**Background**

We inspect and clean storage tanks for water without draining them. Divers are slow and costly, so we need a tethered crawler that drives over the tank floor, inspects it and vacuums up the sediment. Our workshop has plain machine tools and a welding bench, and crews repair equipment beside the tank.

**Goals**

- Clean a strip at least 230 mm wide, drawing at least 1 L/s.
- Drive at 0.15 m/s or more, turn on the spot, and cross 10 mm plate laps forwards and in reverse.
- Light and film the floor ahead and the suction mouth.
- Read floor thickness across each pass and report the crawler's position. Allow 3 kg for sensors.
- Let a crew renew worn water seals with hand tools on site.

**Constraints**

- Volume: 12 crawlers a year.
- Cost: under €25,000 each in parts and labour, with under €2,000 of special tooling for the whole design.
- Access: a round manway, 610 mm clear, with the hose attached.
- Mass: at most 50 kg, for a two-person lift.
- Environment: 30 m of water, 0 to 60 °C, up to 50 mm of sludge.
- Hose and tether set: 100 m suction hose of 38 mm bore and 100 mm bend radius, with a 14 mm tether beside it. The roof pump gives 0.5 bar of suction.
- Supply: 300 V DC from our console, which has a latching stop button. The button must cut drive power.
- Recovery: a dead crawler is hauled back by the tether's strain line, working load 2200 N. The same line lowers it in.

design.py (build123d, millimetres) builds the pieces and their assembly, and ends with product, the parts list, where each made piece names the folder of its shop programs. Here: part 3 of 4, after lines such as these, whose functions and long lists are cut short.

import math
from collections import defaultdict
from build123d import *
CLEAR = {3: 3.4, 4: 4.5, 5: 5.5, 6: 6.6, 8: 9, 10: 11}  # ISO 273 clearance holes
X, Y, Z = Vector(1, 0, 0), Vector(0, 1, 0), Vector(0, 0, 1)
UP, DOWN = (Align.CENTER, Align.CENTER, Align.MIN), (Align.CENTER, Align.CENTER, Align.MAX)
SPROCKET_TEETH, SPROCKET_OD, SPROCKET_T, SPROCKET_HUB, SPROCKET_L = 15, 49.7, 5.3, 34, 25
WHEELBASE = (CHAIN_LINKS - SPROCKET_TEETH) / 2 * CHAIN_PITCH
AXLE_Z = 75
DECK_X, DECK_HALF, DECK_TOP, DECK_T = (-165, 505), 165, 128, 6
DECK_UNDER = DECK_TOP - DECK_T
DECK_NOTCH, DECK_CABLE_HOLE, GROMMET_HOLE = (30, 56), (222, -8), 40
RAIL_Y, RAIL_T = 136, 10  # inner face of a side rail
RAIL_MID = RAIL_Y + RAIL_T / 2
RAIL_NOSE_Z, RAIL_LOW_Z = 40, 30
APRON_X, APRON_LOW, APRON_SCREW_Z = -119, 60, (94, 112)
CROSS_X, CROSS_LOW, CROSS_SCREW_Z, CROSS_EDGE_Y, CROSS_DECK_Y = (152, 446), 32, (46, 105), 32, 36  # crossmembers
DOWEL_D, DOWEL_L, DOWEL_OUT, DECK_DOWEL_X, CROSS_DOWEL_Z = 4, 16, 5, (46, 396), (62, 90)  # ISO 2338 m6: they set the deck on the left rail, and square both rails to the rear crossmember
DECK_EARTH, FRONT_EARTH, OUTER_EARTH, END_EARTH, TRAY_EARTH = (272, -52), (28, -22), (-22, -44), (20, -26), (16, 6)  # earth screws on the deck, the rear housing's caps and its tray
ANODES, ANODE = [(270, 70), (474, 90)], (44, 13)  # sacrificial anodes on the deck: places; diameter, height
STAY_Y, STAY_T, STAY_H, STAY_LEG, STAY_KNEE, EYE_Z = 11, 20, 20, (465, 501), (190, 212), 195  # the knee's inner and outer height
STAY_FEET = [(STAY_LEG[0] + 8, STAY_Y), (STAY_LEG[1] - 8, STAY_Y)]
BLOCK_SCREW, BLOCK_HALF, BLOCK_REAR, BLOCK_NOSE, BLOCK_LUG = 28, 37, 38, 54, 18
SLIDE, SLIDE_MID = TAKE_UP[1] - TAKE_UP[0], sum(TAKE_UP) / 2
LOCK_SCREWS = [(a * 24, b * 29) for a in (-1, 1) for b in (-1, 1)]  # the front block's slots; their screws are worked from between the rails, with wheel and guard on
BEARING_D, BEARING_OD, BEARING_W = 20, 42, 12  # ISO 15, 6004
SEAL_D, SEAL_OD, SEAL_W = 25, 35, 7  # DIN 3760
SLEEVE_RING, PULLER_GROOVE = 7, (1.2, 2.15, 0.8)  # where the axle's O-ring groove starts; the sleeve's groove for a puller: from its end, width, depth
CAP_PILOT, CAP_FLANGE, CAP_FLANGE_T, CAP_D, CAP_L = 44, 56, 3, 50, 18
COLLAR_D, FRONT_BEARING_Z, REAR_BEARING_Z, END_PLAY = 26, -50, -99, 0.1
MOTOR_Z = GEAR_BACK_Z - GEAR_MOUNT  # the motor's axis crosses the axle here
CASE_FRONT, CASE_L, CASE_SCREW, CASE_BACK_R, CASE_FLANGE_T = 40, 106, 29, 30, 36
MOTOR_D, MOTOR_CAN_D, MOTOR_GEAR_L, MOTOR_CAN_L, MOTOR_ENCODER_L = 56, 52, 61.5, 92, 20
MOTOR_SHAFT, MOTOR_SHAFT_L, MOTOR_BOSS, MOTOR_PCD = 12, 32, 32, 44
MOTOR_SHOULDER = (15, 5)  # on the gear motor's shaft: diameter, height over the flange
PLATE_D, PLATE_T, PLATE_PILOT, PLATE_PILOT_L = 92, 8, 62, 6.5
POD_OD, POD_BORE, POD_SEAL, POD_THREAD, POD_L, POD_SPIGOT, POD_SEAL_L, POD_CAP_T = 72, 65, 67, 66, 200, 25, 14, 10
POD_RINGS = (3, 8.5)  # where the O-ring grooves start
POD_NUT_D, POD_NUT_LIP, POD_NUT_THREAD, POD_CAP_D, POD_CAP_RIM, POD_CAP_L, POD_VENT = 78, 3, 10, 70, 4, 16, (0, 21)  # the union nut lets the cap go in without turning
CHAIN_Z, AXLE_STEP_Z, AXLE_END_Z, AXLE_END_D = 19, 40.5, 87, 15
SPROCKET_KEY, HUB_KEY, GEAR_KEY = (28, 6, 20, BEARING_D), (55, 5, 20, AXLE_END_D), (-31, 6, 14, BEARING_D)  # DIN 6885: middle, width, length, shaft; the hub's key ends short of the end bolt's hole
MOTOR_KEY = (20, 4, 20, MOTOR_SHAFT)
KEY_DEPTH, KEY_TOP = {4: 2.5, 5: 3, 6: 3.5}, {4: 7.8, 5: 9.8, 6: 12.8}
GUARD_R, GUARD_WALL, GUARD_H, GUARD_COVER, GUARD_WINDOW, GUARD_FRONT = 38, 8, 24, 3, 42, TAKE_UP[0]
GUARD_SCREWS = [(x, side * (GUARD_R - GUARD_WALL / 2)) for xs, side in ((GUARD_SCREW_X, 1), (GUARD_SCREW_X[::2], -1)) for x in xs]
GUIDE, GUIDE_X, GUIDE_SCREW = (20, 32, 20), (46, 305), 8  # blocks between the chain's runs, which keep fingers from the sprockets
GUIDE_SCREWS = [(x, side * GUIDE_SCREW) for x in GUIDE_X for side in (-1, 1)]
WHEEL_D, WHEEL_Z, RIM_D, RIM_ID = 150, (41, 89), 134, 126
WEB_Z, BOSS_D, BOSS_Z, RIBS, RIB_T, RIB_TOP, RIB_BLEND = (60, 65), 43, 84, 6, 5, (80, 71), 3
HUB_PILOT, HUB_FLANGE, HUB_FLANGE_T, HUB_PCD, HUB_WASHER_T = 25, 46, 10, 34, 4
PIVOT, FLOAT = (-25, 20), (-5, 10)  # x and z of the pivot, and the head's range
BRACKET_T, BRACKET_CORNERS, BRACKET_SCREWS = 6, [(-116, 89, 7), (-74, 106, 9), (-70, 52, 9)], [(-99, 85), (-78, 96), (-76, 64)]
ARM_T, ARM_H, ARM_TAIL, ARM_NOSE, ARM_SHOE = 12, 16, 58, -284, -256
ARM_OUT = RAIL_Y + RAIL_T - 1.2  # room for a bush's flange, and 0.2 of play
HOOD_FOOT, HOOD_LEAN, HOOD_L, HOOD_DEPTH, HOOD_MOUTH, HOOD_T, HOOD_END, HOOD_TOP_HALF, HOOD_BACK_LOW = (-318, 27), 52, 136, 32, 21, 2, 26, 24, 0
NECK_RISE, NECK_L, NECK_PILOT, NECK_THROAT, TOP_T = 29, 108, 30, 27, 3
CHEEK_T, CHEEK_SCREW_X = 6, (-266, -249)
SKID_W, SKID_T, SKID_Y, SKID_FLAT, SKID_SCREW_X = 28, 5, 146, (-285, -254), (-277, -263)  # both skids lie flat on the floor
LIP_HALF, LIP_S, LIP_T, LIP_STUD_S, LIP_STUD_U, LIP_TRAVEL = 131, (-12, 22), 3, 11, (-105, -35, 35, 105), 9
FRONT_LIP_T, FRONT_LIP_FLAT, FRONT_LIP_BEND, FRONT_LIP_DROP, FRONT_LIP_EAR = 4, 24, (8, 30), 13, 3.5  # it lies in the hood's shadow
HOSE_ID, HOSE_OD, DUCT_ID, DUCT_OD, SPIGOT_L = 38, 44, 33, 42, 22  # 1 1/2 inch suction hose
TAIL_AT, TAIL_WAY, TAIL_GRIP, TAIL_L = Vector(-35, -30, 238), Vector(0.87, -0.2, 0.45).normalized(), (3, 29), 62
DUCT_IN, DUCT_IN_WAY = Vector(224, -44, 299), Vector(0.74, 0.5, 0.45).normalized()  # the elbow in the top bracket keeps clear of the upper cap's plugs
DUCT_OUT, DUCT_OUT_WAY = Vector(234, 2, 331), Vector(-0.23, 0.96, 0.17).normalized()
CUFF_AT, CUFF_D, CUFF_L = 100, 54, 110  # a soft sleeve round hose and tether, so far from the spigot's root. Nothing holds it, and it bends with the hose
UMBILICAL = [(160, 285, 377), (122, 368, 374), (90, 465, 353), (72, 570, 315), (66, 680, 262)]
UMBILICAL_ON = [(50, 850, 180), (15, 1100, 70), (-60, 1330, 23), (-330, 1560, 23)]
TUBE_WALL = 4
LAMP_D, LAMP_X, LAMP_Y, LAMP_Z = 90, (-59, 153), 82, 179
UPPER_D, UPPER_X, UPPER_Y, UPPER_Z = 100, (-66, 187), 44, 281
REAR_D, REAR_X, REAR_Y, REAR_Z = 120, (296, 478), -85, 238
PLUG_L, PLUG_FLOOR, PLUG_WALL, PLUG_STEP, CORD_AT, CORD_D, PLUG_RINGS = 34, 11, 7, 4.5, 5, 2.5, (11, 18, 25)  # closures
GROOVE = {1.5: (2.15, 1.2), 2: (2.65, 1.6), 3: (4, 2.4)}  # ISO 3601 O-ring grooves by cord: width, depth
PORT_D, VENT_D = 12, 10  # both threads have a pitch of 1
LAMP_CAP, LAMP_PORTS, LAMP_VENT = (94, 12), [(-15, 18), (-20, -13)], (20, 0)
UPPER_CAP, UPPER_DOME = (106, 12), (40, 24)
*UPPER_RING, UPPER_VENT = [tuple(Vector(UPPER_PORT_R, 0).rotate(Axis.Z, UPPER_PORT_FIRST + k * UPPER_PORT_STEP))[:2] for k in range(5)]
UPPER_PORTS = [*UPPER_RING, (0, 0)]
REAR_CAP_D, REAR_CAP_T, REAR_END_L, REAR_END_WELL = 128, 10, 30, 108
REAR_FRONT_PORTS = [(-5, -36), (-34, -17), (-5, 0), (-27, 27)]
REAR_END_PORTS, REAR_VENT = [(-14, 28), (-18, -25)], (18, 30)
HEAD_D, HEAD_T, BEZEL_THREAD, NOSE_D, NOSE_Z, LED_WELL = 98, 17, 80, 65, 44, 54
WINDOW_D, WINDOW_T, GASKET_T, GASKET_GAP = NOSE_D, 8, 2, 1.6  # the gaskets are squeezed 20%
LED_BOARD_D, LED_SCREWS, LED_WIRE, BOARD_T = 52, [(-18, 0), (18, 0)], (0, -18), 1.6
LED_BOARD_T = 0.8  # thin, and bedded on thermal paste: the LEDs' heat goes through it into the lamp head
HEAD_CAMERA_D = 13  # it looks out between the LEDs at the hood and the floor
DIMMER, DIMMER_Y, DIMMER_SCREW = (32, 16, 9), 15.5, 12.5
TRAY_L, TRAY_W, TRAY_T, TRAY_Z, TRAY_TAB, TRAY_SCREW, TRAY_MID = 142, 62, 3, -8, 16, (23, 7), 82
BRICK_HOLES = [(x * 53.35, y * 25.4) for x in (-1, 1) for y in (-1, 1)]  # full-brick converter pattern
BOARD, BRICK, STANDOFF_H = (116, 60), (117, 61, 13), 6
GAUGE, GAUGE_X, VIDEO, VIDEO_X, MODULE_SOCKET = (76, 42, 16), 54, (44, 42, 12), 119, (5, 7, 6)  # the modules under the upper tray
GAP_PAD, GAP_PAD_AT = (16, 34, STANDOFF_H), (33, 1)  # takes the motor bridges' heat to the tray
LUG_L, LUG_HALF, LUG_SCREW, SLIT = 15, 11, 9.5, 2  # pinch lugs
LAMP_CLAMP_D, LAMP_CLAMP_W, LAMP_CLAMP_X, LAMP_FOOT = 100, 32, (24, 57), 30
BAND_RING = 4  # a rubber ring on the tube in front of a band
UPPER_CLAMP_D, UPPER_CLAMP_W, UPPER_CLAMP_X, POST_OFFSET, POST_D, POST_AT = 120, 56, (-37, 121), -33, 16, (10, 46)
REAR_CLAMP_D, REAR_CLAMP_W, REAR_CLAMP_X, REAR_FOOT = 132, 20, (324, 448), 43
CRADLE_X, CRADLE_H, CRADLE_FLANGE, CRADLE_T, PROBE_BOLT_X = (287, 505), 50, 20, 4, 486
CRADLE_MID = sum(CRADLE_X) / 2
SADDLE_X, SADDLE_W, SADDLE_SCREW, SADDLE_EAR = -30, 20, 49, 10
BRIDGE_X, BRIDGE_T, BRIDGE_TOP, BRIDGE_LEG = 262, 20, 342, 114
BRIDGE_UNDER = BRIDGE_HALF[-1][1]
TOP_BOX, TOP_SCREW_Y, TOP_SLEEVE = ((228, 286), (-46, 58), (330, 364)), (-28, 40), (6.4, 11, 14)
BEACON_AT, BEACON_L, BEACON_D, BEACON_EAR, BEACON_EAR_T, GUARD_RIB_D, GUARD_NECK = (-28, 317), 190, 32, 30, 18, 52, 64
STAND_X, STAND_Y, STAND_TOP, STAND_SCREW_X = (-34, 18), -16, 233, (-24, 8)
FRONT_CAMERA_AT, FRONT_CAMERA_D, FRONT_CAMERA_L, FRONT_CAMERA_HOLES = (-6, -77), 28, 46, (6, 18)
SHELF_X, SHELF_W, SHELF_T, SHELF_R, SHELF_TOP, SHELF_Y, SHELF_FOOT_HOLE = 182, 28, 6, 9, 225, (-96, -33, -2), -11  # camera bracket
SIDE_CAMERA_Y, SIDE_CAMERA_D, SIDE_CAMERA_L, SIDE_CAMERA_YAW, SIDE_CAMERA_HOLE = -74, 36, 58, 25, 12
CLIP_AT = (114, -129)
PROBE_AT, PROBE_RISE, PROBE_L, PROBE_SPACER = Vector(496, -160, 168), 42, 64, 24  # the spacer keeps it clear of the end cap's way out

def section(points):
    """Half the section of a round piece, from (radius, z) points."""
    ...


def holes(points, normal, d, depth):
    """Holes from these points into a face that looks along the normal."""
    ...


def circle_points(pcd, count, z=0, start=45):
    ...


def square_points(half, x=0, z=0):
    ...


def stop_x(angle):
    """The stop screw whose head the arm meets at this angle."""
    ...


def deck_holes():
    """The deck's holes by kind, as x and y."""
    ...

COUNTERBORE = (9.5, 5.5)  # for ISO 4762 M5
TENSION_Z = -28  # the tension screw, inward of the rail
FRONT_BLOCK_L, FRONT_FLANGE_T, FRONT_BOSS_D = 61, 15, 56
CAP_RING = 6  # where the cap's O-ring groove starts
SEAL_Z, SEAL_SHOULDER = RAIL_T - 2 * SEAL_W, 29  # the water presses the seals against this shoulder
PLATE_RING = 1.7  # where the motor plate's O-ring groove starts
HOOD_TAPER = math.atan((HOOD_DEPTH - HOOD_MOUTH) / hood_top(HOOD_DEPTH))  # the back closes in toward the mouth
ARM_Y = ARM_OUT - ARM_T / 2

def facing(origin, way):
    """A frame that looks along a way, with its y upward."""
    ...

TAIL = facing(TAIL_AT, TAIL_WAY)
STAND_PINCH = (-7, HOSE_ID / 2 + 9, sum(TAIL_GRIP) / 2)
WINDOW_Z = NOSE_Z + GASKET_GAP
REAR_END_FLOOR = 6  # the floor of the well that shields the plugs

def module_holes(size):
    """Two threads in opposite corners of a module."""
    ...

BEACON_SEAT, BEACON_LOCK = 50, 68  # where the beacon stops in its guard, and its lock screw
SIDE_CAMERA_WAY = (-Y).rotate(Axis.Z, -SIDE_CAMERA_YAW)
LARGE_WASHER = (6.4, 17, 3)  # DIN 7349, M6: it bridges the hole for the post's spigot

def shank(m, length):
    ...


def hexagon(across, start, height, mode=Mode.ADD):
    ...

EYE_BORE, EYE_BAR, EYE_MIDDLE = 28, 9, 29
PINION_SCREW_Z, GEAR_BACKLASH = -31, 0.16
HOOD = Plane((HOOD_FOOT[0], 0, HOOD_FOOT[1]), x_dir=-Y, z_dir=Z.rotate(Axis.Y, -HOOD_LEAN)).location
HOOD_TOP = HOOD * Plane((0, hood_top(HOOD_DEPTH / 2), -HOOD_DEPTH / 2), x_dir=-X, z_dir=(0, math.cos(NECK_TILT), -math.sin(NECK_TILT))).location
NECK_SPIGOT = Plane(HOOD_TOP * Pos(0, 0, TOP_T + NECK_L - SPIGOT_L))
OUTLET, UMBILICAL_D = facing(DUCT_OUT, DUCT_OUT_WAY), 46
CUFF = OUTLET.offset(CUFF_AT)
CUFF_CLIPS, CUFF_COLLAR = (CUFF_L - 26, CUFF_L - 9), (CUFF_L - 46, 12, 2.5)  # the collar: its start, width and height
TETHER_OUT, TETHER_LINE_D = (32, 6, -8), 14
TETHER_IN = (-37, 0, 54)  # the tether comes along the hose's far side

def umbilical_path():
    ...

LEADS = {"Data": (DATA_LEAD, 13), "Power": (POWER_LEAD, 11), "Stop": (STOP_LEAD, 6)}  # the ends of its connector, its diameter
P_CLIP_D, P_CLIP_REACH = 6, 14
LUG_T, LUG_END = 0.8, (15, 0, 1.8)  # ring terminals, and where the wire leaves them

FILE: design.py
SOCKET_THREAD, SOCKET_HEX, SOCKET_BARREL, SOCKET_END = 10, 6, 16, 20  # wet-mate connectors
RED_PLUG, SLIM_PLUG = (25, 45), (20, 36)  # the locking sleeve's diameter, and where the lead leaves


def make_socket():
    with BuildPart() as socket:
        revolve(section([*shank(PORT_D, SOCKET_THREAD), (PORT_D / 2, 0), (SOCKET_BARREL / 2, 0), (SOCKET_BARREL / 2, SOCKET_END), (5.5, SOCKET_END), (5.5, 12), (0, 12)]), Axis.Z)
        hexagon(19, 0, SOCKET_HEX)
    return socket.part


def make_plug(d, end):
    r, start, grip = SOCKET_BARREL / 2, SOCKET_HEX + 1, d / 2
    outside = [(0.92 * grip, start), (grip, start + 1), (0.92 * grip, end - 17), (grip, end - 9), (0.92 * grip, end - 7), (7, end - 7), (5.5, end)]
    with BuildPart() as plug:
        revolve(section([(0, 13), (5.4, 13), (5.4, SOCKET_END), (r, SOCKET_END), (r, start), *outside, (0, end)]), Axis.Z)
    return plug.part


def make_screw_plug(d):
    r = d / 2 + 2
    with BuildPart() as plug:
        revolve(section([*shank(d, 8), (d / 2, 0), (r, 0), (r, 2.5), (r - 0.5, 3), (0, 3)]), Axis.Z)
        hexagon(d / 2, 3, -5, Mode.SUBTRACT)
    return plug.part


INLINE, SMALL_INLINE = (24, 40, 46), (12, 26, 16)  # in-line connectors: diameter, plug, socket
BOOT_L, BOOT_RIBS = 32, 4


def make_inline_plug(d, plug, _):
    with BuildPart() as part:
        revolve(section([(0, 0), (0.36 * d, 0), (0.46 * d, 0.2 * plug), (d / 2, plug), (0.3 * d, plug), (0.3 * d, 1.3 * plug), (0, 1.3 * plug)]), Axis.Z)
    return part.part


def make_inline_socket(d, plug, socket):
    end = plug + socket
    with BuildPart() as part:
        revolve(section([(0, 1.3 * plug), (0.3 * d, 1.3 * plug), (0.3 * d, plug), (d / 2, plug), (d / 2, end), (0, end)]), Axis.Z)
    return part.part


def make_inline_boot(d, plug, socket):
    """The ribbed strain relief behind a socket."""
    start, step = plug + socket, BOOT_L / BOOT_RIBS
    radius = lambda k: d / 2 * (0.94 - 0.1 * k)
    with BuildPart() as boot:
        revolve(section([(0, start), *[(radius(k + fall), start + step * (k + on)) for k in range(BOOT_RIBS) for fall, on in ((0, 0), (0.4, 1))], (0, start + BOOT_L)]), Axis.Z)
    return boot.part


CONVERTER_SOCKETS = {"300 V": (1, 0), "24 V": (-1, -18)}  # the end, and the place across it
GAUGE_SOCKETS = {"array": (1, -9), "bus": (1, 9)}
VIDEO_SOCKETS = {"data": (1, -16), "side camera": (1, -8), "front cameras": (1, 8), "supply": (1, 16)}


def module(size, threads, sockets, underneath=False):
    """A cased unit that hangs under a tray, with keyed sockets in its ends or under one of them."""
    with BuildPart() as case:
        Box(*size, align=DOWN)
        fillet(case.edges().filter_by(Axis.Z), 1)
        for at in sockets.values():
            with Locations(module_socket(size, at, underneath)):
                Box(MODULE_SOCKET[2], MODULE_SOCKET[1], MODULE_SOCKET[0], align=DOWN)
                Box(MODULE_SOCKET[2] - 2, MODULE_SOCKET[1] - 2, 3, align=DOWN, mode=Mode.SUBTRACT)
        holes([(*p, 0) for p in threads], Z, 3, 6)
    return case.part


def module_socket(size, at, underneath=False):
    """The mouth of a module's socket, looking out."""
    end, y = at
    if underneath:
        return Location((end * (size[0] / 2 - 5), y, -size[2] - MODULE_SOCKET[0]), (180, 0, 0))
    return Location((end * (size[0] / 2 + MODULE_SOCKET[0]), y, -size[2] / 2), (0, 90 * end, 0))


def make_converter():
    return module(BRICK, BRICK_HOLES, CONVERTER_SOCKETS)


def make_sensor_module():
    return module(GAUGE, module_holes(GAUGE), GAUGE_SOCKETS, underneath=True)


def make_video_encoder():
    return module(VIDEO, module_holes(VIDEO), VIDEO_SOCKETS)


def make_dimmer():
    with BuildPart() as dimmer:
        Box(*DIMMER, align=DOWN)
        fillet(dimmer.edges().filter_by(Axis.Z), 2)
        holes([(side * DIMMER_SCREW, 0, 0) for side in (-1, 1)], Z, CLEAR[3], DIMMER[2])
    return dimmer.part

def make_head_camera():
    r, hood = HEAD_CAMERA_D / 2, WINDOW_Z - HEAD_T  # its rubber hood meets the window, and keeps the LEDs' glare out
    with BuildPart() as body:
        revolve(section([*shank(PORT_D, SOCKET_THREAD), (PORT_D / 2, 0), (r, 0), (r, hood), (r - 0.8, hood), (2.5, hood - 2), (0, hood - 2)]), Axis.Z)
    return body.part


def make_gap_pad():
    with BuildPart() as pad:
        Box(*GAP_PAD, align=UP)
    return pad.part


def make_anode():
    d, high = ANODE
    with BuildPart() as anode:
        Cone(d / 2, d / 2 - 3, high, align=UP)
        holes([(0, 0, high)], Z, CLEAR[4], high)
    return anode.part


LEAK_PROBE, DESICCANT, DESICCANT_AT = (10, 4, 3), (40, 26, 8), (19, 8)


def make_leak_probe():
    with BuildPart() as probe:
        Box(*LEAK_PROBE, align=DOWN)
    return probe.part


def make_desiccant():
    with BuildPart() as sachet:
        Box(*DESICCANT, align=DOWN)
        fillet(sachet.edges().filter_by(Axis.Y), 3)
    return sachet.part


def make_reflector():
    low, r = HEAD_T + LED_BOARD_T, LED_WELL / 2 - 0.2
    with BuildPart() as reflector:
        revolve(section([(22, low), (23.5, low), (r, NOSE_Z - 4), (r, NOSE_Z), (r - 1.5, NOSE_Z)]), Axis.Z)
    return reflector.part


def make_window():
    with BuildPart() as window:
        Cylinder(WINDOW_D / 2, WINDOW_T, align=UP)
        chamfer(window.edges().filter_by(GeomType.CIRCLE), 0.4)
    return window.part


def camera(d, length, lens, screws):
    """A camera that lies on a flat and looks along +x from its front at lens."""
    r = d / 2
    with BuildPart() as body:
        with Locations(Plane((lens, 0, r - 1), z_dir=X)):
            Cylinder(r, length, align=DOWN)
        fillet(body.edges().filter_by(GeomType.CIRCLE), 2)
        with Locations(Plane((lens, 0, r - 1), z_dir=X)):
            Cone(0.5 * r, r - 3, 0.25 * r, align=DOWN, mode=Mode.SUBTRACT)
        split(bisect_by=Plane.XY)
        holes([(x, 0, 0) for x in screws], -Z, 3, 6)
    return body.part


def make_front_camera():
    return camera(FRONT_CAMERA_D, FRONT_CAMERA_L, 0, [-x for x in FRONT_CAMERA_HOLES])


def make_side_camera():
    return camera(SIDE_CAMERA_D, SIDE_CAMERA_L, SIDE_CAMERA_L / 2, (-SIDE_CAMERA_HOLE, SIDE_CAMERA_HOLE))


def make_beacon():
    with BuildPart() as beacon:
        Cylinder(BEACON_D / 2, BEACON_L - BEACON_SEAT, align=UP)
        fillet(beacon.edges().group_by(Axis.Z)[-1], 5)
    return beacon.part


PROBE_WAY, PROBE_D, PROBE_LUG = X.rotate(Axis.Y, -PROBE_RISE), 22, 4
PROBE_BOLT = Vector(PROBE_BOLT_X, REAR_Y - REAR_FOOT - CRADLE_T - PROBE_SPACER, DECK_TOP + CRADLE_H / 2)


def make_probe():
    foot = PROBE_AT + PROBE_WAY * 8
    with BuildPart() as probe:
        with Locations(Plane(PROBE_AT, z_dir=PROBE_WAY)):
            Cylinder(PROBE_D / 2, PROBE_L, align=UP)
        fillet(probe.edges().filter_by(GeomType.CIRCLE), 2)
        with BuildSketch(Plane.XZ.offset(-PROBE_BOLT.Y + 0.001)):
            SlotCenterPoint(((PROBE_BOLT.X + foot.X) / 2, (PROBE_BOLT.Z + foot.Z) / 2), (PROBE_BOLT.X, PROBE_BOLT.Z), 13)
        extrude(amount=PROBE_LUG)
        holes([PROBE_BOLT], Y, CLEAR[6], PROBE_LUG + 1)
    return probe.part


ARRAY, ARRAY_SEAT, ARRAY_PITCH = (26, 250, 18), 11, 2 * LIP_HALF / 8  # ultrasonic thickness array; its elements are spread over the whole strip


def make_array():
    with BuildPart() as array:
        Box(*ARRAY, align=DOWN)
        chamfer(array.edges().filter_by(Axis.Y).group_by(Axis.Z)[0], 4)
        screws = [(0, side * CROSS_EDGE_Y, -ARRAY[2]) for side in (-1, 1)]
        holes(screws, -Z, CLEAR[5], ARRAY[2])
        holes(screws, -Z, COUNTERBORE[0], ARRAY[2] - ARRAY_SEAT)
        holes([(0, (k - 3.5) * ARRAY_PITCH, -ARRAY[2]) for k in range(8)], -Z, 12, 0.5)  # the eight elements
    return array.part


# ---------------------------------------------------------------- places and order of assembly

places, bodies, joins, marks = defaultdict(list), defaultdict(list), [], {}
FLIP, HERE, SIDES = Rot(180, 0, 0), Location(), {-1: "left", 1: "right"}


def point(frame, at=(0, 0, 0)):
    return (frame * Pos(*at)).position


def way(frame, along=Z):
    return point(frame, along) - frame.position


def toward(at, normal):
    return Plane(tuple(at), z_dir=normal).location


def rearward(x, y, z):
    return Plane((x, y, z), x_dir=Y, z_dir=X).location


def forward(x, y, z):
    return Plane((x, y, z), x_dir=-Y, z_dir=-X).location


def on_axle(x, side):
    """z runs outward from the rail's inner face."""
    return Plane((x, side * RAIL_Y, AXLE_Z), x_dir=X, z_dir=side * Y).location


def upright(side, inner, t):
    """For a plate that is drawn in x and height."""
    return Plane.XZ.offset(inner if side < 0 else -inner - t).location


def place(piece, *frames, body="frame"):
    """Notes where copies of a piece lie, and gives their names."""
    names = [f"{piece}-{len(places[piece]) + k + 1}" for k in range(len(frames))]
    places[piece] += frames
    bodies[body] += names
    return names


def fit(steps, piece, *frames, along=Z, travel=30, body="frame", **how):
    """Places copies of a piece. Each comes from a way in its own coordinates, or as how says."""
    names, batches = place(piece, *frames, body=body), defaultdict(list)
    for name, frame in zip(names, frames):
        batches[tuple(round(v, 4) for v in way(frame, along))].append(name)
    steps += [{"put": batch, **(how or {"from": list(source), "travel": travel})} for source, batch in batches.items()]
    return names[0] if len(names) == 1 else names


def screw(steps, piece, frame, points, normal=Z, body="frame"):
    length = float(piece.rpartition("x")[2])
    return fit(steps, piece, *[frame * toward(p, normal) for p in points], travel=length + 2, body=body)


def join(steps, group, source, travel):
    """Puts on what was built aside."""
    name = f"{group[0]} {sum(len(v) for v in places.values())}"
    steps += [{"group": name, "steps": group[1]}, {"put": ["@" + name], "from": list(source), "travel": travel}]


def bearing(steps, axle, frame, side, body, held="press"):
    inner, outer = place("Bearing inner ring", frame, body=body)[0], place("Bearing outer ring", frame)[0]
    steps.append({"put": [inner, outer], "from": list(way(frame, side * Z)), "travel": 110})
    joins.append([inner, axle, held])


def key(steps, piece, frame, sizes, body):
    middle, width, _, shaft = sizes
    fit(steps, piece, frame * Plane((shaft / 2 - KEY_DEPTH[width], 0, middle), x_dir=Z, z_dir=X).location, travel=10, body=body)


def dowels(steps, seat, points, normal):
    pins = fit(steps, "Dowel", *[toward(p, normal) * Pos(0, 0, DOWEL_OUT - DOWEL_L) for p in points], travel=DOWEL_L)
    joins.extend([pin, seat, "press"] for pin in pins)


def o_rings(steps, piece, frame, starts, cord, side):
    for start in starts:
        fit(steps, piece, frame * Pos(0, 0, start + side * GROOVE[cord][0] / 2), along=side * Z, travel=30)


def connectors(steps, frame, face, named):
    for name, at in named.items():
        marks[name] = frame * Pos(*at, face)
        fit(steps, "Bulkhead socket", marks[name], travel=14)


def corner(x, side):
    """An axle's frame, turned so that its sprocket takes the chain, and its body."""
    return on_axle(x, side) * Rot(0, 0, 90 - 180 / SPROCKET_TEETH * bool(x)), f"{SIDES[side]} {'rear' if x else 'front'} wheel"


def axle_unit(x, side):
    steps, shaft, cap, frame, (turned, body) = [], [], [], on_axle(x, side), corner(x, side)
    fit(steps, "Gear case" if x else "Front block", frame)
    axle = fit(shaft, "Rear axle" if x else "Front axle", turned, body=body)
    if x:
        key(shaft, "Gear key", turned, GEAR_KEY, body)
        fit(shaft, "Axle gear", turned * Pos(0, 0, MOTOR_Z) * FLIP, travel=85, body=body)
        fit(shaft, "Axle spacer", turned * Pos(0, 0, REAR_BEARING_Z + BEARING_W), along=-Z, travel=65, body=body)
    bearing(shaft, axle, turned * Pos(0, 0, REAR_BEARING_Z if x else FRONT_BEARING_Z), -1, body, "glue" if x else "press")  # the gear slides over the rear seat, so that ring takes retaining compound
    bearing(shaft, axle, turned * Pos(0, 0, -CAP_L), 1, body)
    fit(shaft, "Sleeve O-ring", turned * Pos(0, 0, SLEEVE_RING + GROOVE[1.5][0] / 2), travel=85, body=body)
    join(steps, ("axle", shaft), way(frame), 110)
    seat = fit(cap, "Bearing cap", frame)
    for z in (SEAL_Z, SEAL_Z + SEAL_W):  # both lips face the water, with grease between them
        joins.append([fit(cap, "Shaft seal", frame * Pos(0, 0, z), travel=20), seat, "press"])
    o_rings(cap, "Cap O-ring", frame, [-CAP_RING], 2, -1)
    join(steps, ("bearing cap", cap), way(frame), 110)  # the lips pass well clear of the keyways
    fit(steps, "Seal sleeve", turned, travel=100, body=body)  # greased, and turned in with the outer lip in view
    if x:
        motor_pod(steps, frame * Pos(-CASE_FRONT, 0, MOTOR_Z) * Rot(0, -90, 0), side)
    else:
        fit(steps, "Vent plug", frame * Pos(0, 0, -FRONT_BLOCK_L) * FLIP, travel=12)
    return steps


def motor_pod(steps, frame, side):
    unit, body = [], f"{SIDES[side]} motor"
    face, gear, end = frame * Pos(0, 0, PLATE_T) * FLIP, frame * Pos(0, 0, -CASE_FRONT) * FLIP, frame * Pos(0, 0, PLATE_T + POD_L) * Rot(0, 0, 90 + 90 * side)
    fit(unit, "Motor plate", frame)
    o_rings(unit, "Plate O-ring", frame, [-PLATE_RING], 2, -1)
    o_rings(unit, "Pod O-ring", frame, [PLATE_T + z for z in POD_RINGS], 2, 1)
    motor = [place(piece, face)[0] for piece in ("Gearbox", "Motor", "Encoder")] + place("Motor shaft", face, body=body)
    unit.append({"put": motor, "from": list(way(frame)), "travel": 65})
    screw(unit, "Cap screw M5x16", frame, circle_points(MOTOR_PCD, 4), -Z)
    fit(unit, "Pinion spacer", face * Pos(0, 0, MOTOR_SHOULDER[1]), travel=35, body=body)
    key(unit, "Motor key", face, MOTOR_KEY, body)
    fit(unit, "Pinion", gear, travel=25, body=body)
    screw(unit, "Set screw M5x8", gear, [(MOTOR_SHAFT / 2 - KEY_DEPTH[4] + 4 + 8, 0, PINION_SCREW_Z)], X, body)
    join(steps, ("motor", unit), way(frame), 35)
    screw(steps, "Cap screw M5x20", frame, square_points(CASE_SCREW, z=PLATE_T))
    fit(steps, "Pod tube", frame * Pos(0, 0, PLATE_T), travel=POD_L)
    cap = end_cap("Pod cap", end, POD_CAP_T, {body: (0, 0)}, POD_VENT)
    o_rings(cap, "Pod O-ring", end, [-z for z in POD_RINGS], 2, -1)
    leak_probe(cap, "Pod cap", f"{SIDES[side]} pod leak", end, MOTOR_D / 2 - 3, 0)
    join(steps, ("pod cap", cap), way(frame), 30)  # plugged to the motor first, on its service loop
    fit(steps, "Pod nut", end, travel=45)


def lock_block(steps, side, row):
    """The upper or lower pair of the front block's screws."""
    frame, seats = on_axle(0, side), [(SLIDE_MID + x, y, -FRONT_FLANGE_T) for x, y in LOCK_SCREWS if -side * y * row > 0]
    fit(steps, "Washer M5", *[frame * toward(p, -Z) for p in seats], travel=10)
    screw(steps, "Cap screw M5x25", frame * Pos(0, 0, -1), seats, -Z)


def side_module(side):
    steps, frame = [], on_axle(0, side)
    rail = fit(steps, f"{SIDES[side].title()} rail", frame)
    if side < 0:
        dowels(steps, rail, [(*p, DECK_UNDER) for p in deck_holes()["dowels"]], Z)
    join(steps, ("axle unit", axle_unit(WHEELBASE, side)), -way(frame), 95)
    screw(steps, "Cap screw M5x16", frame, square_points(BLOCK_SCREW, WHEELBASE, RAIL_T - COUNTERBORE[1]))
    join(steps, ("axle unit", axle_unit(0, side)), -way(frame), 95)
    lock_block(steps, side, 1)  # left slack until the chain is taut
    fit(steps, "Cap screw M5x10", *[toward((stop_x(a), side * RAIL_MID, RAIL_NOSE_Z), -Z) for a in FLOAT], travel=12)  # the head's stops
    return steps


def across(steps, x, heights, *sides):
    for side in sides:
        screw(steps, "Cap screw M5x16", HERE, [(x, side * (RAIL_Y + RAIL_T - COUNTERBORE[1]), z) for z in heights], side * Y)


def chassis(steps):
    plate = lambda x: rearward(x - RAIL_T / 2, 0, AXLE_Z)
    steps += side_module(-1)
    member = []
    seat = fit(member, "Rear crossmember", plate(CROSS_X[1]))
    for side in SIDES:
        dowels(member, seat, [(CROSS_X[1], side * RAIL_Y, z) for z in CROSS_DOWEL_Z], side * Y)
    join(steps, ("crossmember", member), Y, 30)
    across(steps, CROSS_X[1], CROSS_SCREW_Z, -1)
    join(steps, ("side", side_module(1)), Y, 60)
    across(steps, CROSS_X[1], CROSS_SCREW_Z, 1)
    fit(steps, "Middle crossmember", plate(CROSS_X[0]), along=Y, travel=100)
    fit(steps, "Crossmember grommet", plate(CROSS_X[0]), travel=15)
    across(steps, CROSS_X[0], CROSS_SCREW_Z, -1, 1)
    fit(steps, "Apron", plate(APRON_X), along=-Z)
    across(steps, APRON_X, APRON_SCREW_Z, -1, 1)
    fit(steps, "Thickness array", Pos(CROSS_X[0], 0, CROSS_LOW), along=-Z)
    screw(steps, "Cap screw M5x20", HERE, [(CROSS_X[0], side * CROSS_EDGE_Y, CROSS_LOW - ARRAY_SEAT) for side in SIDES], -Z)
    for side in SIDES:
        frame = on_axle(0, side)
        for x in (0, WHEELBASE):
            turned, body = corner(x, side)
            fit(steps, "Slinger", turned, travel=80, body=body)
            key(steps, "Sprocket key", turned, SPROCKET_KEY, body)
            fit(steps, "Sprocket", turned * Pos(0, 0, CHAIN_Z), travel=80, body=body)
            screw(steps, "Set screw M6x5", turned, [(BEARING_D / 2 - KEY_DEPTH[6] + 6 + 5, 0, CHAIN_Z + SPROCKET_L / 2)], X, body)
        fit(steps, "Chain", frame * Pos(0, 0, CHAIN_Z), in_place="wound")
        fit(steps, "Chain guide", *[frame * Pos(x, 0, RAIL_T) for x in GUIDE_X])
        screw(steps, "Cap screw M4x30", frame, [(*p, RAIL_T + GUIDE[2]) for p in GUIDE_SCREWS])
        screw(steps, "Cap screw M6x80", frame, [(APRON_X - RAIL_T / 2, 0, TENSION_Z)], -X)
        lock_block(steps, side, -1)  # all four are tightened now
        fit(steps, "Chain guard" if side < 0 else "Right chain guard", frame * Pos(0, 0, RAIL_T), travel=80)
        screw(steps, "Cap screw M4x30", frame, [(x, -side * y, RAIL_T + GUARD_H) for x, y in GUARD_SCREWS])
        fit(steps, "Plug", marks[f"{SIDES[side]} motor"], travel=15)


def suction_head():
    steps, body = [], "head"
    back = HOOD * Pos(0, 0, -HOOD_MOUTH) * Rot(-math.degrees(HOOD_TAPER), 0, 0)
    lip = back * Pos(0, 0, -LIP_T)
    front, rear = fit(steps, "Hood front", HOOD, body=body), []
    inside = HOOD * Pos(0, LIP_STUD_S, -HOOD_T) * FLIP
    joins.extend([stud, front, "weld"] for stud in fit(steps, "Weld stud", *[inside * Pos(u, 0, 0) for u in LIP_STUD_U], travel=15, body=body))
    sheet = fit(rear, "Hood back", back, body=body)
    joins.extend([stud, sheet, "press"] for stud in fit(rear, "Clinch stud", *[back * Pos(u, LIP_STUD_S, HOOD_T) * FLIP for u in LIP_STUD_U], along=-Z, travel=15, body=body))
    join(steps, ("hood back", rear), -way(HOOD), 30)
    top = fit(steps, "Hood top", HOOD_TOP, body=body)
    neck = fit(steps, "Neck", HOOD_TOP * Pos(0, 0, TOP_T), body=body)
    doublers = [fit(steps, "Corner doubler", HOOD, body=body), fit(steps, "Corner doubler", HOOD * Pos(0, 0, HOOD_T) * Rot(0, 180, 0), along=-Z, body=body)]
    cheeks = [fit(steps, "Cheek", upright(side, ARM_OUT, CHEEK_T), along=-side * Z, body=body) for side in SIDES]
    joins.extend([a, b, "weld"] for a, b in [(sheet, front), (top, front), (top, sheet), (neck, top), *[(p, front) for p in doublers + cheeks], *[(p, sheet) for p in cheeks]])
    through_mouth = lambda lift: [list(way(inside) * lift), list(way(inside, Y) * 50)]
    fit(steps, "Front lip", HOOD * Pos(0, 0, -HOOD_T - FRONT_LIP_T) * Rot(0, 0, 90), body=body, path=through_mouth(10.5))
    fit(steps, "Lip strip", inside * Pos(0, 0, FRONT_LIP_T), body=body, path=through_mouth(8.5))
    fit(steps, "Nut M4", *[inside * Pos(u, 0, FRONT_LIP_T + HOOD_T) for u in LIP_STUD_U], body=body, path=through_mouth(6.5))
    fit(steps, "Mouth lip", lip, along=-Z, travel=12, body=body)
    fit(steps, "Lip strip", lip * Pos(0, LIP_STUD_S, -HOOD_T), along=-Z, travel=12, body=body)
    fit(steps, "Lock nut M4", *[lip * Pos(u, LIP_STUD_S, -HOOD_T) * FLIP for u in LIP_STUD_U], travel=10, body=body)
    for side in SIDES:
        leg = []
        arm = fit(leg, "Arm", upright(side, ARM_OUT - ARM_T, ARM_T), body=body)
        for y, out in ((ARM_OUT, side), (ARM_OUT - ARM_T, -side)):
            joins.append([fit(leg, "Pivot bush", toward((PIVOT[0], side * y, PIVOT[1]), out * Y), travel=10, body=body), arm, "press"])
        fit(leg, f"{SIDES[side].title()} skid", Pos(0, side * SKID_Y, 0), along=-Z, body=body)
        screw(leg, "Sunk screw M4x10", HERE, [(x, side * ARM_Y, 0) for x in SKID_SCREW_X], -Z, body)
        join(steps, ("arm", leg), -Z, 70)
        screw(steps, "Button screw M6x16", HERE, [(x, side * (ARM_OUT + CHEEK_T), PIVOT[1]) for x in CHEEK_SCREW_X], side * Y, body)
    return steps


def hang_head(steps):
    face = RAIL_Y + RAIL_T
    for side in SIDES:
        fit(steps, "Pivot bracket", upright(side, face, BRACKET_T), along=-side * Z, travel=20)
        fit(steps, "Bracket plate", upright(side, face + BRACKET_T, HOOD_T), along=-side * Z, travel=20)
        screw(steps, "Button screw M6x16", HERE, [(x, side * (face + BRACKET_T + HOOD_T), z) for x, z in BRACKET_SCREWS], side * Y)
    join(steps, ("head", suction_head()), -X, 220)
    for side in SIDES:
        pin, at = [], lambda y, out: toward((PIVOT[0], side * y, PIVOT[1]), out * side * Y)
        fit(pin, "Shoulder screw", at(face, -1))
        fit(pin, "Washer M8", at(face - 16, 1))
        join(steps, ("pivot pin", pin), -side * Y, 30)
        fit(steps, "Nut M6", at(face + BRACKET_T, 1), travel=10)  # jams the pin in the tapped bracket


def stick(steps, piece, frame, on, along=-Z):
    """Sticks a piece on the copy of another that was placed last."""
    joins.append([fit(steps, piece, frame, along=along, travel=10), f"{on}-{len(places[on])}", "glue"])


def leak_probe(steps, on, name, cap, radius, depth):
    """A probe at the bottom of a closure, where water gathers first."""
    marks[name] = cap * Pos(0, -radius, -depth)
    stick(steps, "Leak probe", marks[name], on)


def electronics(steps, piece, cap, d, name):
    """A tray on the closure of a tube d, with its modules below and its board above."""
    tray, deck = cap * Plane((0, 0, -PLUG_FLOOR), x_dir=-Z, z_dir=Y).location, TRAY_Z + TRAY_T
    feet = [(TRAY_MID + x, y, deck) for x, y in BRICK_HOLES]
    marks[f"{name} tray"] = tray * Pos(TRAY_MID, 0, 0)
    leak_probe(steps, piece, f"{name} leak", cap, d / 2 - TUBE_WALL - PLUG_WALL / 2 - 0.2, PLUG_L)
    shelf = []
    fit(shelf, "Tray", tray, along=X)
    if name == "rear":
        marks["Power converter"] = tray * Pos(TRAY_MID, 0, TRAY_Z)
        fit(shelf, "Power converter", marks["Power converter"], along=-Z, travel=20)
        fit(shelf, "Standoff", *[tray * Pos(*p) for p in feet], travel=10)
        earth(shelf, "tray earth", tray * Pos(*TRAY_EARTH, deck) * Rot(0, 0, -90))
        stick(shelf, "Gap pad", tray * Pos(TRAY_MID, 0, deck) * Pos(*GAP_PAD_AT), "Tray", Z)
    else:
        fit(shelf, "Standoff", *[tray * Pos(*p) for p in feet], travel=10)
        fit(shelf, "Nut M3", *[tray * Pos(x, y, TRAY_Z) * FLIP for x, y, _ in feet], travel=6)
        for unit, size, at in (("Sensor module", GAUGE, GAUGE_X), ("Video encoder", VIDEO, VIDEO_X)):
            marks[unit] = tray * Pos(at, 0, TRAY_Z)
            fit(shelf, unit, marks[unit], along=-Z, travel=20)
            screw(shelf, "Cap screw M3x8", marks[unit], [(*p, TRAY_T) for p in module_holes(size)])
        stick(shelf, "Desiccant", marks["Sensor module"] * Pos(0, 0, -GAUGE[2]), "Sensor module")
    join(steps, ("tray", shelf), way(tray, X), 30)
    screw(steps, "Cap screw M4x10", tray, [(TRAY_T, side * TRAY_SCREW[0], TRAY_SCREW[1]) for side in SIDES], X)
    fit(steps, "Drive board" if name == "rear" else "Control board", tray * Pos(TRAY_MID, 0, deck + STANDOFF_H), travel=15)
    screw(steps, "Cap screw M3x5", tray * Pos(0, 0, STANDOFF_H + BOARD_T), feet)


def close(steps, size, d, cap, inside, bond=None):
    """Presses a closure into its tube, threads the locking cord in and clocks the closure. bond: the earth lug under that screw.
    The cap with the sockets goes in first. Its leads reach out of the tube's other end, are plugged there, and coil up as the second closure goes home."""
    o_rings(inside, f"{size} O-ring", cap, [-z for z in PLUG_RINGS[::-1]], 3, -1)
    join(steps, ("closure", inside), way(cap), PLUG_FLOOR + TRAY_L + 10)
    fit(steps, f"{size} locking cord", rearward(*point(cap, (0, 0, -CORD_AT))), in_place="threaded")
    seat = point(cap, (0, 0, -CORD_AT)) + Y * d / 2
    if bond:
        earth(steps, bond, Plane(seat, x_dir=-Z, z_dir=Y).location, "Button screw M4x12")
    else:
        screw(steps, "Button screw M4x10", HERE, [seat], Y)


def earth(steps, name, frame, bolt="Cap screw M4x6"):
    """An earth lug on a screw of its own. The toothed washer bites through the anodising."""
    marks[name] = frame * Pos(0, 0, LUG_T)
    fit(steps, "Toothed washer", frame, travel=10)
    fit(steps, "Earth lug", marks[name], travel=10)
    screw(steps, bolt, marks[name], [(0, 0, LUG_T)])


def end_cap(piece, cap, face, named, vent=None):
    steps = []
    fit(steps, piece, cap)
    connectors(steps, cap, face, named)
    if vent:
        fit(steps, "Vent plug", cap * Pos(*vent, face), travel=12)
    return steps


def clamps(steps, piece, tube, d, width, frames, end=1):
    for frame in frames:
        joins.append([fit(steps, piece, frame, along=Z * way(frame).X * end, travel=260), tube, "clamp"])
        screw(steps, "Cap screw M5x20", frame, [(d / 2 + LUG_SCREW, LUG_HALF, width / 2)], Y)


def band_ring(steps, piece, tube, frame):
    joins.append([fit(steps, piece, frame * Pos(0, 0, -BAND_RING / 2 - 0.1), along=-Z, travel=190), tube, "press"])


LAMP_LEADS = {"left": ("link", "feed"), "right": ("link",)}  # the right lamp and its camera hang on the left lamp's link


def lamp(side):
    steps, inside, y, name = [], [], side * LAMP_Y, SIDES[side]
    head, cap = forward(LAMP_X[0], y, LAMP_Z), rearward(LAMP_X[1], y, LAMP_Z)
    tube = fit(steps, "Lamp tube", rearward(LAMP_X[0], y, LAMP_Z))
    clamps(steps, "Lamp clamp", tube, LAMP_CLAMP_D, LAMP_CLAMP_W, [rearward(x, y, LAMP_Z) if side < 0 else forward(x + LAMP_CLAMP_W, y, LAMP_Z) for x in LAMP_CLAMP_X])
    band_ring(steps, "Lamp band ring", tube, rearward(LAMP_CLAMP_X[0], y, LAMP_Z))
    fit(inside, "Lamp head", head)
    fit(inside, "Lamp board", head * Pos(0, 0, HEAD_T))
    screw(inside, "Cap screw M3x8", head, [(*p, HEAD_T + LED_BOARD_T) for p in LED_SCREWS])
    fit(inside, "Head camera", head * Pos(0, 0, HEAD_T), travel=15)
    fit(inside, "Reflector", head)
    squeeze = (GASKET_T - GASKET_GAP) / 2
    stack = [("Window gasket", NOSE_Z - squeeze), ("Window", WINDOW_Z), ("Window gasket", WINDOW_Z + WINDOW_T - squeeze), ("Bezel", HEAD_T)]
    for piece, z in stack:
        fit(inside, piece, head * Pos(0, 0, z), travel=45)
    marks[f"{name} lamp"] = head
    fit(inside, "Lamp dimmer", head * Pos(0, DIMMER_Y), along=-Z, travel=40)
    screw(inside, "Cap screw M3x16", head, [(a * DIMMER_SCREW, DIMMER_Y, -DIMMER[2]) for a in SIDES], -Z)
    marks[f"{name} lamp cap"] = cap
    leads = [f"{name} lamp {kind}" for kind in LAMP_LEADS[name]]
    back = end_cap("Lamp cap", cap, LAMP_CAP[1], dict(zip(leads, LAMP_PORTS)), LAMP_VENT)
    for spare in LAMP_PORTS[len(leads):]:
        fit(back, "Blanking plug", cap * Pos(*spare, LAMP_CAP[1]), travel=12)
    close(steps, "Lamp", LAMP_D, cap, back)
    close(steps, "Lamp", LAMP_D, head, inside)
    fit(steps, "Red plug", *[marks[lead] for lead in leads], travel=15)
    return steps


UPPER_LEADS = ("beacon", "array", "data", "upper link", "side camera")
REAR_LEADS = ("power", "right drive", "stop", "left drive")


def upper_housing():
    steps, nose, cap = [], forward(UPPER_X[0], UPPER_Y, UPPER_Z), rearward(UPPER_X[1], UPPER_Y, UPPER_Z)
    tube = fit(steps, "Upper tube", rearward(UPPER_X[0], UPPER_Y, UPPER_Z))
    band_ring(steps, "Upper band ring", tube, rearward(UPPER_CLAMP_X[1], UPPER_Y, UPPER_Z))
    bands = [rearward(x, UPPER_Y, UPPER_Z) for x in UPPER_CLAMP_X]
    clamps(steps, "Upper clamp", tube, UPPER_CLAMP_D, UPPER_CLAMP_W, bands[:1], -1)
    clamps(steps, "Upper clamp", tube, UPPER_CLAMP_D, UPPER_CLAMP_W, bands[1:])
    marks["upper cap"] = cap
    close(steps, "Upper", UPPER_D, cap, end_cap("Upper cap", cap, UPPER_CAP[1], dict(zip(UPPER_LEADS, UPPER_PORTS)), UPPER_VENT))
    inside = end_cap("Upper nose", nose, UPPER_DOME[1], {"lamps": (0, 0)})
    electronics(inside, "Upper nose", nose, UPPER_D, "upper")
    close(steps, "Upper", UPPER_D, nose, inside)
    fit(steps, "Red plug", marks["lamps"], travel=15)
    return steps


def rear_housing():
    steps, front, end = [], forward(REAR_X[0], REAR_Y, REAR_Z), rearward(REAR_X[1], REAR_Y, REAR_Z)
    tube = fit(steps, "Rear tube", rearward(REAR_X[0], REAR_Y, REAR_Z))
    clamps(steps, "Rear clamp", tube, REAR_CLAMP_D, REAR_CLAMP_W, [rearward(x, REAR_Y, REAR_Z) for x in REAR_CLAMP_X])
    marks["rear cap"] = front
    inside = end_cap("Rear front cap", front, REAR_CAP_T, dict(zip(REAR_LEADS, REAR_FRONT_PORTS)))
    earth(inside, "front earth", front * Pos(*FRONT_EARTH) * FLIP * Rot(0, 0, 180))
    earth(inside, "outer earth", front * Pos(*OUTER_EARTH, REAR_CAP_T) * Rot(0, 0, -90), "Cap screw M4x10")
    stick(inside, "Desiccant", front * Pos(*DESICCANT_AT) * Rot(0, 0, 90), "Rear front cap")  # on the cool cap, away from the converter
    close(steps, "Rear", REAR_D, front, inside, "tube earth")
    inside = end_cap("Rear end cap", end, REAR_END_FLOOR, dict(zip(("rear link", "probe"), REAR_END_PORTS)), REAR_VENT)
    earth(inside, "end earth", end * Pos(*END_EARTH, -PLUG_FLOOR) * FLIP * Rot(0, 0, 180))
    electronics(inside, "Rear end cap", end, REAR_D, "rear")
    close(steps, "Rear", REAR_D, end, inside)
    fit(steps, "Plug", *[marks[name] for name in (*REAR_LEADS, "rear link", "probe")], travel=15)
    return steps


FRONT_CAMERA = Plane((*FRONT_CAMERA_AT, STAND_TOP), x_dir=-X, z_dir=Z).location
SIDE_CAMERA = Plane((SHELF_X, SIDE_CAMERA_Y, SHELF_TOP), x_dir=SIDE_CAMERA_WAY, z_dir=Z).location
BEACON = rearward(BRIDGE_X + BRIDGE_T, *BEACON_AT)
SWIVEL = rearward(STAY_LEG[1], STAY_Y, EYE_Z)
TIE = Plane((549, -134, 256), x_dir=Z, z_dir=Y).location  # it holds the probe's lead to the rear link

def deck_load():
    """The deck and all that is screwed to it before it goes on the rails."""
    steps, shelf, stand, at = [], [], [], deck_holes()
    below = lambda piece, points: screw(steps, piece, HERE, [(*p, DECK_UNDER) for p in points], -Z)
    fit(steps, "Deck", Pos(0, 0, DECK_UNDER))
    fit(steps, "Deck grommet", Pos(*DECK_CABLE_HOLE, DECK_UNDER), travel=15)
    earth(steps, "deck earth", Pos(*DECK_EARTH, DECK_TOP) * Rot(0, 0, -90), "Cap screw M4x8")
    fit(steps, "Toothed washer", *[Pos(*p, DECK_TOP) for p in ANODES], travel=10)
    fit(steps, "Anode", *[Pos(*p, DECK_TOP + LUG_T) for p in ANODES])
    screw(steps, "Cap screw M4x20", HERE, [(*p, DECK_TOP + LUG_T + ANODE[1]) for p in ANODES])
    fit(steps, "Lamp saddle", *[rearward(SADDLE_X, side * LAMP_Y, DECK_TOP) for side in SIDES], along=Y)
    screw(steps, "Cap screw M5x16", HERE, [(*p, DECK_TOP + SADDLE_EAR) for p in at["saddles"]])
    fit(steps, "P-clip", Pos(*CLIP_AT, DECK_TOP) * Rot(0, 0, 180) * Pos(-P_CLIP_REACH, 0, 0))
    below("Cap screw M6x14", [CLIP_AT])
    fit(steps, "Dome nut", Pos(*CLIP_AT, DECK_TOP + 1.6))
    for side in SIDES:
        join(steps, ("lamp", lamp(side)), Z, 110)
    below("Cap screw M5x16", at["lamps"])
    fit(shelf, "Camera bracket", Plane((SHELF_X, 0, DECK_TOP), x_dir=Y, z_dir=Z).location)
    fit(shelf, "Side camera", SIDE_CAMERA)
    screw(shelf, "Cap screw M3x10", SIDE_CAMERA, [(side * SIDE_CAMERA_HOLE, 0, -SHELF_T) for side in SIDES], -Z)
    join(steps, ("side camera", shelf), Z, 110)
    screw(steps, "Cap screw M5x12", HERE, [(*p, DECK_TOP + SHELF_T) for p in at["shelf"]])
    holder = fit(stand, "Hose stand", HERE)
    joins.append([holder, fit(stand, "Hose tail", TAIL.location, travel=60), "clamp"])
    screw(stand, "Cap screw M4x20", TAIL.location, [STAND_PINCH], -X)
    fit(stand, "Lock nut M4", TAIL.location * toward((-STAND_PINCH[0], *STAND_PINCH[1:]), X), travel=8)
    fit(stand, "Front camera", FRONT_CAMERA, along=Y + Z / 5)
    screw(stand, "Cap screw M3x8", FRONT_CAMERA, [(-x, 0, -4) for x in FRONT_CAMERA_HOLES], -Z)
    join(steps, ("hose stand", stand), Z, 140)
    below("Tapping screw 4.8x19", at["stand"])
    fit(steps, "Post", *[Pos(*p, DECK_TOP) for p in at["posts"]], travel=160)
    join(steps, ("upper housing", upper_housing()), Z, 90)
    fit(steps, "Large washer", *[Pos(*p, DECK_UNDER) * FLIP for p in at["posts"]], travel=10)
    screw(steps, "Cap screw M6x110", HERE, [(*p, DECK_UNDER - LARGE_WASHER[2]) for p in at["posts"]], -Z)
    arch = []
    fit(arch, "Bridge", rearward(BRIDGE_X, 0, 0))
    fit(arch, "Stay", Plane.XZ.offset(-STAY_Y - STAY_T / 2).location, along=-Y)
    screw(arch, "Cap screw M8x35", HERE, [(BRIDGE_X + BRIDGE_T / 2, STAY_Y, BRIDGE_UNDER - STAY_H)], -Z)
    join(steps, ("bridge", arch), Z, 220)
    below("Cap screw M8x25", at["bridge"] + STAY_FEET)
    return steps


def stern(steps):
    at, web = deck_holes(), DECK_TOP + CRADLE_H / 2
    for side, kind, piece in ((-1, "cradle", "Cap screw M5x20"), (1, "cradle far", "Cap screw M5x10")):
        fit(steps, "Cradle rail", Pos(CRADLE_MID, REAR_Y + side * REAR_FOOT, web) * Rot(0, 0, 90 - 90 * side))
        screw(steps, piece, HERE, [(*p, DECK_TOP + CRADLE_T) for p in at[kind]])
    cage = []
    guard = fit(cage, "Beacon guard", BEACON)
    joins.append([fit(cage, "Threaded insert", BEACON * toward((GUARD_RIB_D / 2 - 0.5, 0, BEACON_LOCK), X), travel=10), guard, "press"])  # knurled, and melted in with an iron
    fit(cage, "Beacon", BEACON * Pos(0, 0, BEACON_SEAT), travel=BEACON_L)  # plug first, out through the foot
    screw(cage, "Set screw M4x10", BEACON, [(BEACON_D / 2 + 10, 0, BEACON_LOCK)], X)
    join(steps, ("beacon", cage), X, 30)
    fit(steps, "Washer M5", *[BEACON * Pos(side * BEACON_EAR, 0, BEACON_EAR_T) for side in SIDES], travel=10)
    screw(steps, "Cap screw M5x30", BEACON, [(side * BEACON_EAR, 0, BEACON_EAR_T + 1) for side in SIDES])
    join(steps, ("rear housing", rear_housing()), X, 280)
    for side in SIDES:
        screw(steps, "Button screw M6x16", HERE, [(x + REAR_CLAMP_W / 2, REAR_Y + side * (REAR_FOOT + CRADLE_T), web) for x in REAR_CLAMP_X], side * Y)
    probe = []
    fit(probe, "Probe", HERE)
    screw(probe, "Bolt M6x40", HERE, [PROBE_BOLT - Y * PROBE_LUG], -Y)
    fit(probe, "Probe spacer", toward(PROBE_BOLT, Y), travel=40)
    join(steps, ("probe", probe), -Y, 45)
    fit(steps, "Lock nut M6", toward(PROBE_BOLT + Y * (PROBE_SPACER + CRADLE_T), Y), travel=12)
    steps.append({"put": place("Swivel screw", SWIVEL) + place("Swivel eye", SWIVEL, body="eye"), "from": list(X), "travel": 20})
    feet = [(BRIDGE_X + BRIDGE_T / 2, y, BRIDGE_TOP) for y in TOP_SCREW_Y]
    fit(steps, "Top bracket", HERE)
    fit(steps, "Compression sleeve", *[Pos(*p) for p in feet])
    screw(steps, "Cap screw M6x25", Pos(0, 0, TOP_SLEEVE[2]), feet)


def hoses(steps):
    def clip(piece, spigot, turn, body="frame", on=steps, z=SPIGOT_L / 2, along=Z, travel=20):
        return fit(on, piece, spigot.location * Pos(0, 0, z) * Rot(0, 0, turn), along=along, travel=travel, body=body)

    for piece, spigot, turn, under, body in (("Hose clip", NECK_SPIGOT, 60, "Neck-1", "head"), ("Brass hose clip", facing(TAIL_AT, -TAIL_WAY), -20, "Hose tail-1", "frame")):
        band, end = clip(piece, spigot, turn, body), fit(steps, "Stretch hose end", spigot.location, travel=SPIGOT_L + 2, body=body)
        joins.extend([[band, end, "clamp"], [end, under, "press"]])
    fit(steps, "Stretch hose", HERE, in_place="threaded")  # one hose with its two ends, bent onto the spigots
    bands = [clip("Brass hose clip", TAIL.offset(TAIL_L), 20), clip("Hose clip", facing(DUCT_IN, -DUCT_IN_WAY), 150)]
    hose = fit(steps, "White hose", HERE, in_place="threaded")  # bent and pushed onto the spigots
    joins.extend([[other, hose, "clamp"] for other in (*bands, "Hose tail-1", "Top bracket-1")])  # the clips squeeze the hose into the spigots' grooves
    line, sleeve = [], []
    cuff = fit(sleeve, "Umbilical cuff", CUFF.location)
    bands = [clip("Cuff clip", CUFF, 130, on=sleeve, z=z, travel=CUFF_L - z + 8) for z in CUFF_CLIPS]
    hose = fit(line, "Umbilical", HERE)
    join(line, ("cuff", sleeve), -DUCT_OUT_WAY, CUFF_AT + CUFF_L + 2)  # moulded on
    band = clip("Hose clip", OUTLET, -40, on=line, along=-Z)
    joins.extend([[other, cuff, "clamp"] for other in bands] + [[other, hose, "clamp"] for other in (band, "Top bracket-1")])
    join(steps, ("umbilical", line), DUCT_OUT_WAY, 60)
    fit(steps, "Plug", *[marks[name] for name in UPPER_LEADS], travel=15)
    fit(steps, "Cable tie", TIE, in_place="tied")
    fit(steps, "Tether tail", HERE, in_place="threaded")  # tail and plugs come moulded to the umbilical, and are only laid here
    for name, ((start, end), _) in LEADS.items():
        marks[f"{name.lower()} lead"] = frame = toward(start, Vector(end) - start)
        fit(steps, f"{name} lead plug", frame, travel=5)
        steps.append({"put": place(f"{name} lead socket", frame) + place(f"{name} lead boot", frame), "from": list(way(frame)), "travel": 14})


def wheel(steps, x, side):
    tyre, (turned, body) = [], corner(x, side)
    key(steps, "Hub key", turned, HUB_KEY, body)
    fit(steps, "Hub", turned, travel=50, body=body)
    centre = fit(tyre, "Wheel", turned, body=body)
    joins.append([fit(tyre, "Tread", turned * Pos(0, 0, sum(WHEEL_Z) / 2), travel=55, body=body), centre, "glue"])  # polyurethane adhesive on the primed rim
    join(steps, ("wheel", tyre), way(turned), 55)
    screw(steps, "Cap screw M4x30", turned, circle_points(HUB_PCD, 4, BOSS_Z), body=body)
    fit(steps, "Hub washer", turned * Pos(0, 0, WHEEL_Z[1]), travel=10, body=body)
    screw(steps, "Bolt M8x20", turned, [(0, 0, WHEEL_Z[1] + HUB_WASHER_T)], body=body)


def put_together():
    steps = []
    chassis(steps)
    join(steps, ("deck", deck_load()), Z, 130)
    screw(steps, "Sunk screw M5x16", HERE, [(*p, DECK_TOP) for p in deck_holes()["sunk"]])
    hang_head(steps)
    stern(steps)
    hoses(steps)
    for side in SIDES:
        for x in (0, WHEELBASE):
            wheel(steps, x, side)
    return steps


def copies(piece, shape):
    return [frame * shape for frame in places[piece]]


# ---------------------------------------------------------------- cables

def cable(d, *stops, finish="black rubber"):
    """A cable through points. A (point, direction) or (point, direction, body) fixes its way there."""
    stops = [s if isinstance(s[0], Vector) else (Vector(*s), None) for s in stops]
    near = lambda k: stops[min(max(k, 0), len(stops) - 1)][0]
    run = lambda k: (near(k + 1) - near(k)).normalized() if k == 0 else (near(k) - near(k - 1)).normalized() + ((near(k + 1) - near(k)).normalized() if k + 1 < len(stops) else Vector())
    return {"d": d, "finish": finish, "through": [[s[2] if len(s) > 2 else "frame", list(s[0]), list((s[1] or run(k)).normalized())] for k, s in enumerate(stops)]}


def plug_end(name):
    return (RED_PLUG if "lamp" in name else SLIM_PLUG)[1]


def leaves(name, z=None):
    return point(marks[name], (0, 0, z or plug_end(name))), way(marks[name])


def enters(name):
    return leaves(name)[0], -way(marks[name])


EARTH_WIRE = "#9bb52a plastic"


def leaves_lug(name, out=1):
    return point(marks[name], LUG_END), way(marks[name], X) * out


STRAIN_LINE_D, STRAIN_LINE = 6, [(528, 92, 212), (440, 215, 275), (340, 320, 330), (250, 410, 352), (165, 500, 344)]


def tether():
    """It lies along the hose's far side, lashed to it. 6 m out, its aramid braid leaves it as the strain line, which is spliced to the swivel eye.
    Hose and tether are 0.8 m longer than that line from there, so they stay slack whichever way it pulls."""
    path, apart = umbilical_path(), (UMBILICAL_D + TETHER_LINE_D) / 2 + 1
    beside = lambda at, along, by=apart: (Vector(at) + along.cross(Z).normalized() * by, along)
    far = [Vector(p) for p in (UMBILICAL[-1], *UMBILICAL_ON, UMBILICAL_ON[-1])]
    hose = [(path @ s, path % s) for s in (0.14, 0.3, 0.5, 0.75, 1)] + [(b, ((b - a).normalized() + ((c - b).normalized() if c != b else Vector())).normalized()) for a, b, c in zip(far, far[1:], far[2:])]
    out = [(CUFF.from_local_coords(TETHER_IN), CUFF.from_local_coords((-0.4, 0, 1)) - CUFF.origin), (CUFF.from_local_coords((TETHER_IN[0] - 5, 0, CUFF_L - 20)), DUCT_OUT_WAY)]
    bar = EYE_BORE / 2 + EYE_BAR / 2
    around = (EYE_BAR + STRAIN_LINE_D) / 2 + 0.2
    splice = [(point(SWIVEL, (bar + x, y, EYE_MIDDLE)), None, "eye") for x, y in ((30, 0), (0, -around), (-around, 0), (0, around), (30, 0))]
    return [cable(TETHER_LINE_D, *out, *[beside(*p) for p in hose]), cable(STRAIN_LINE_D, *splice, *STRAIN_LINE, *[beside(*p, apart + TETHER_LINE_D) for p in hose[3:]])]
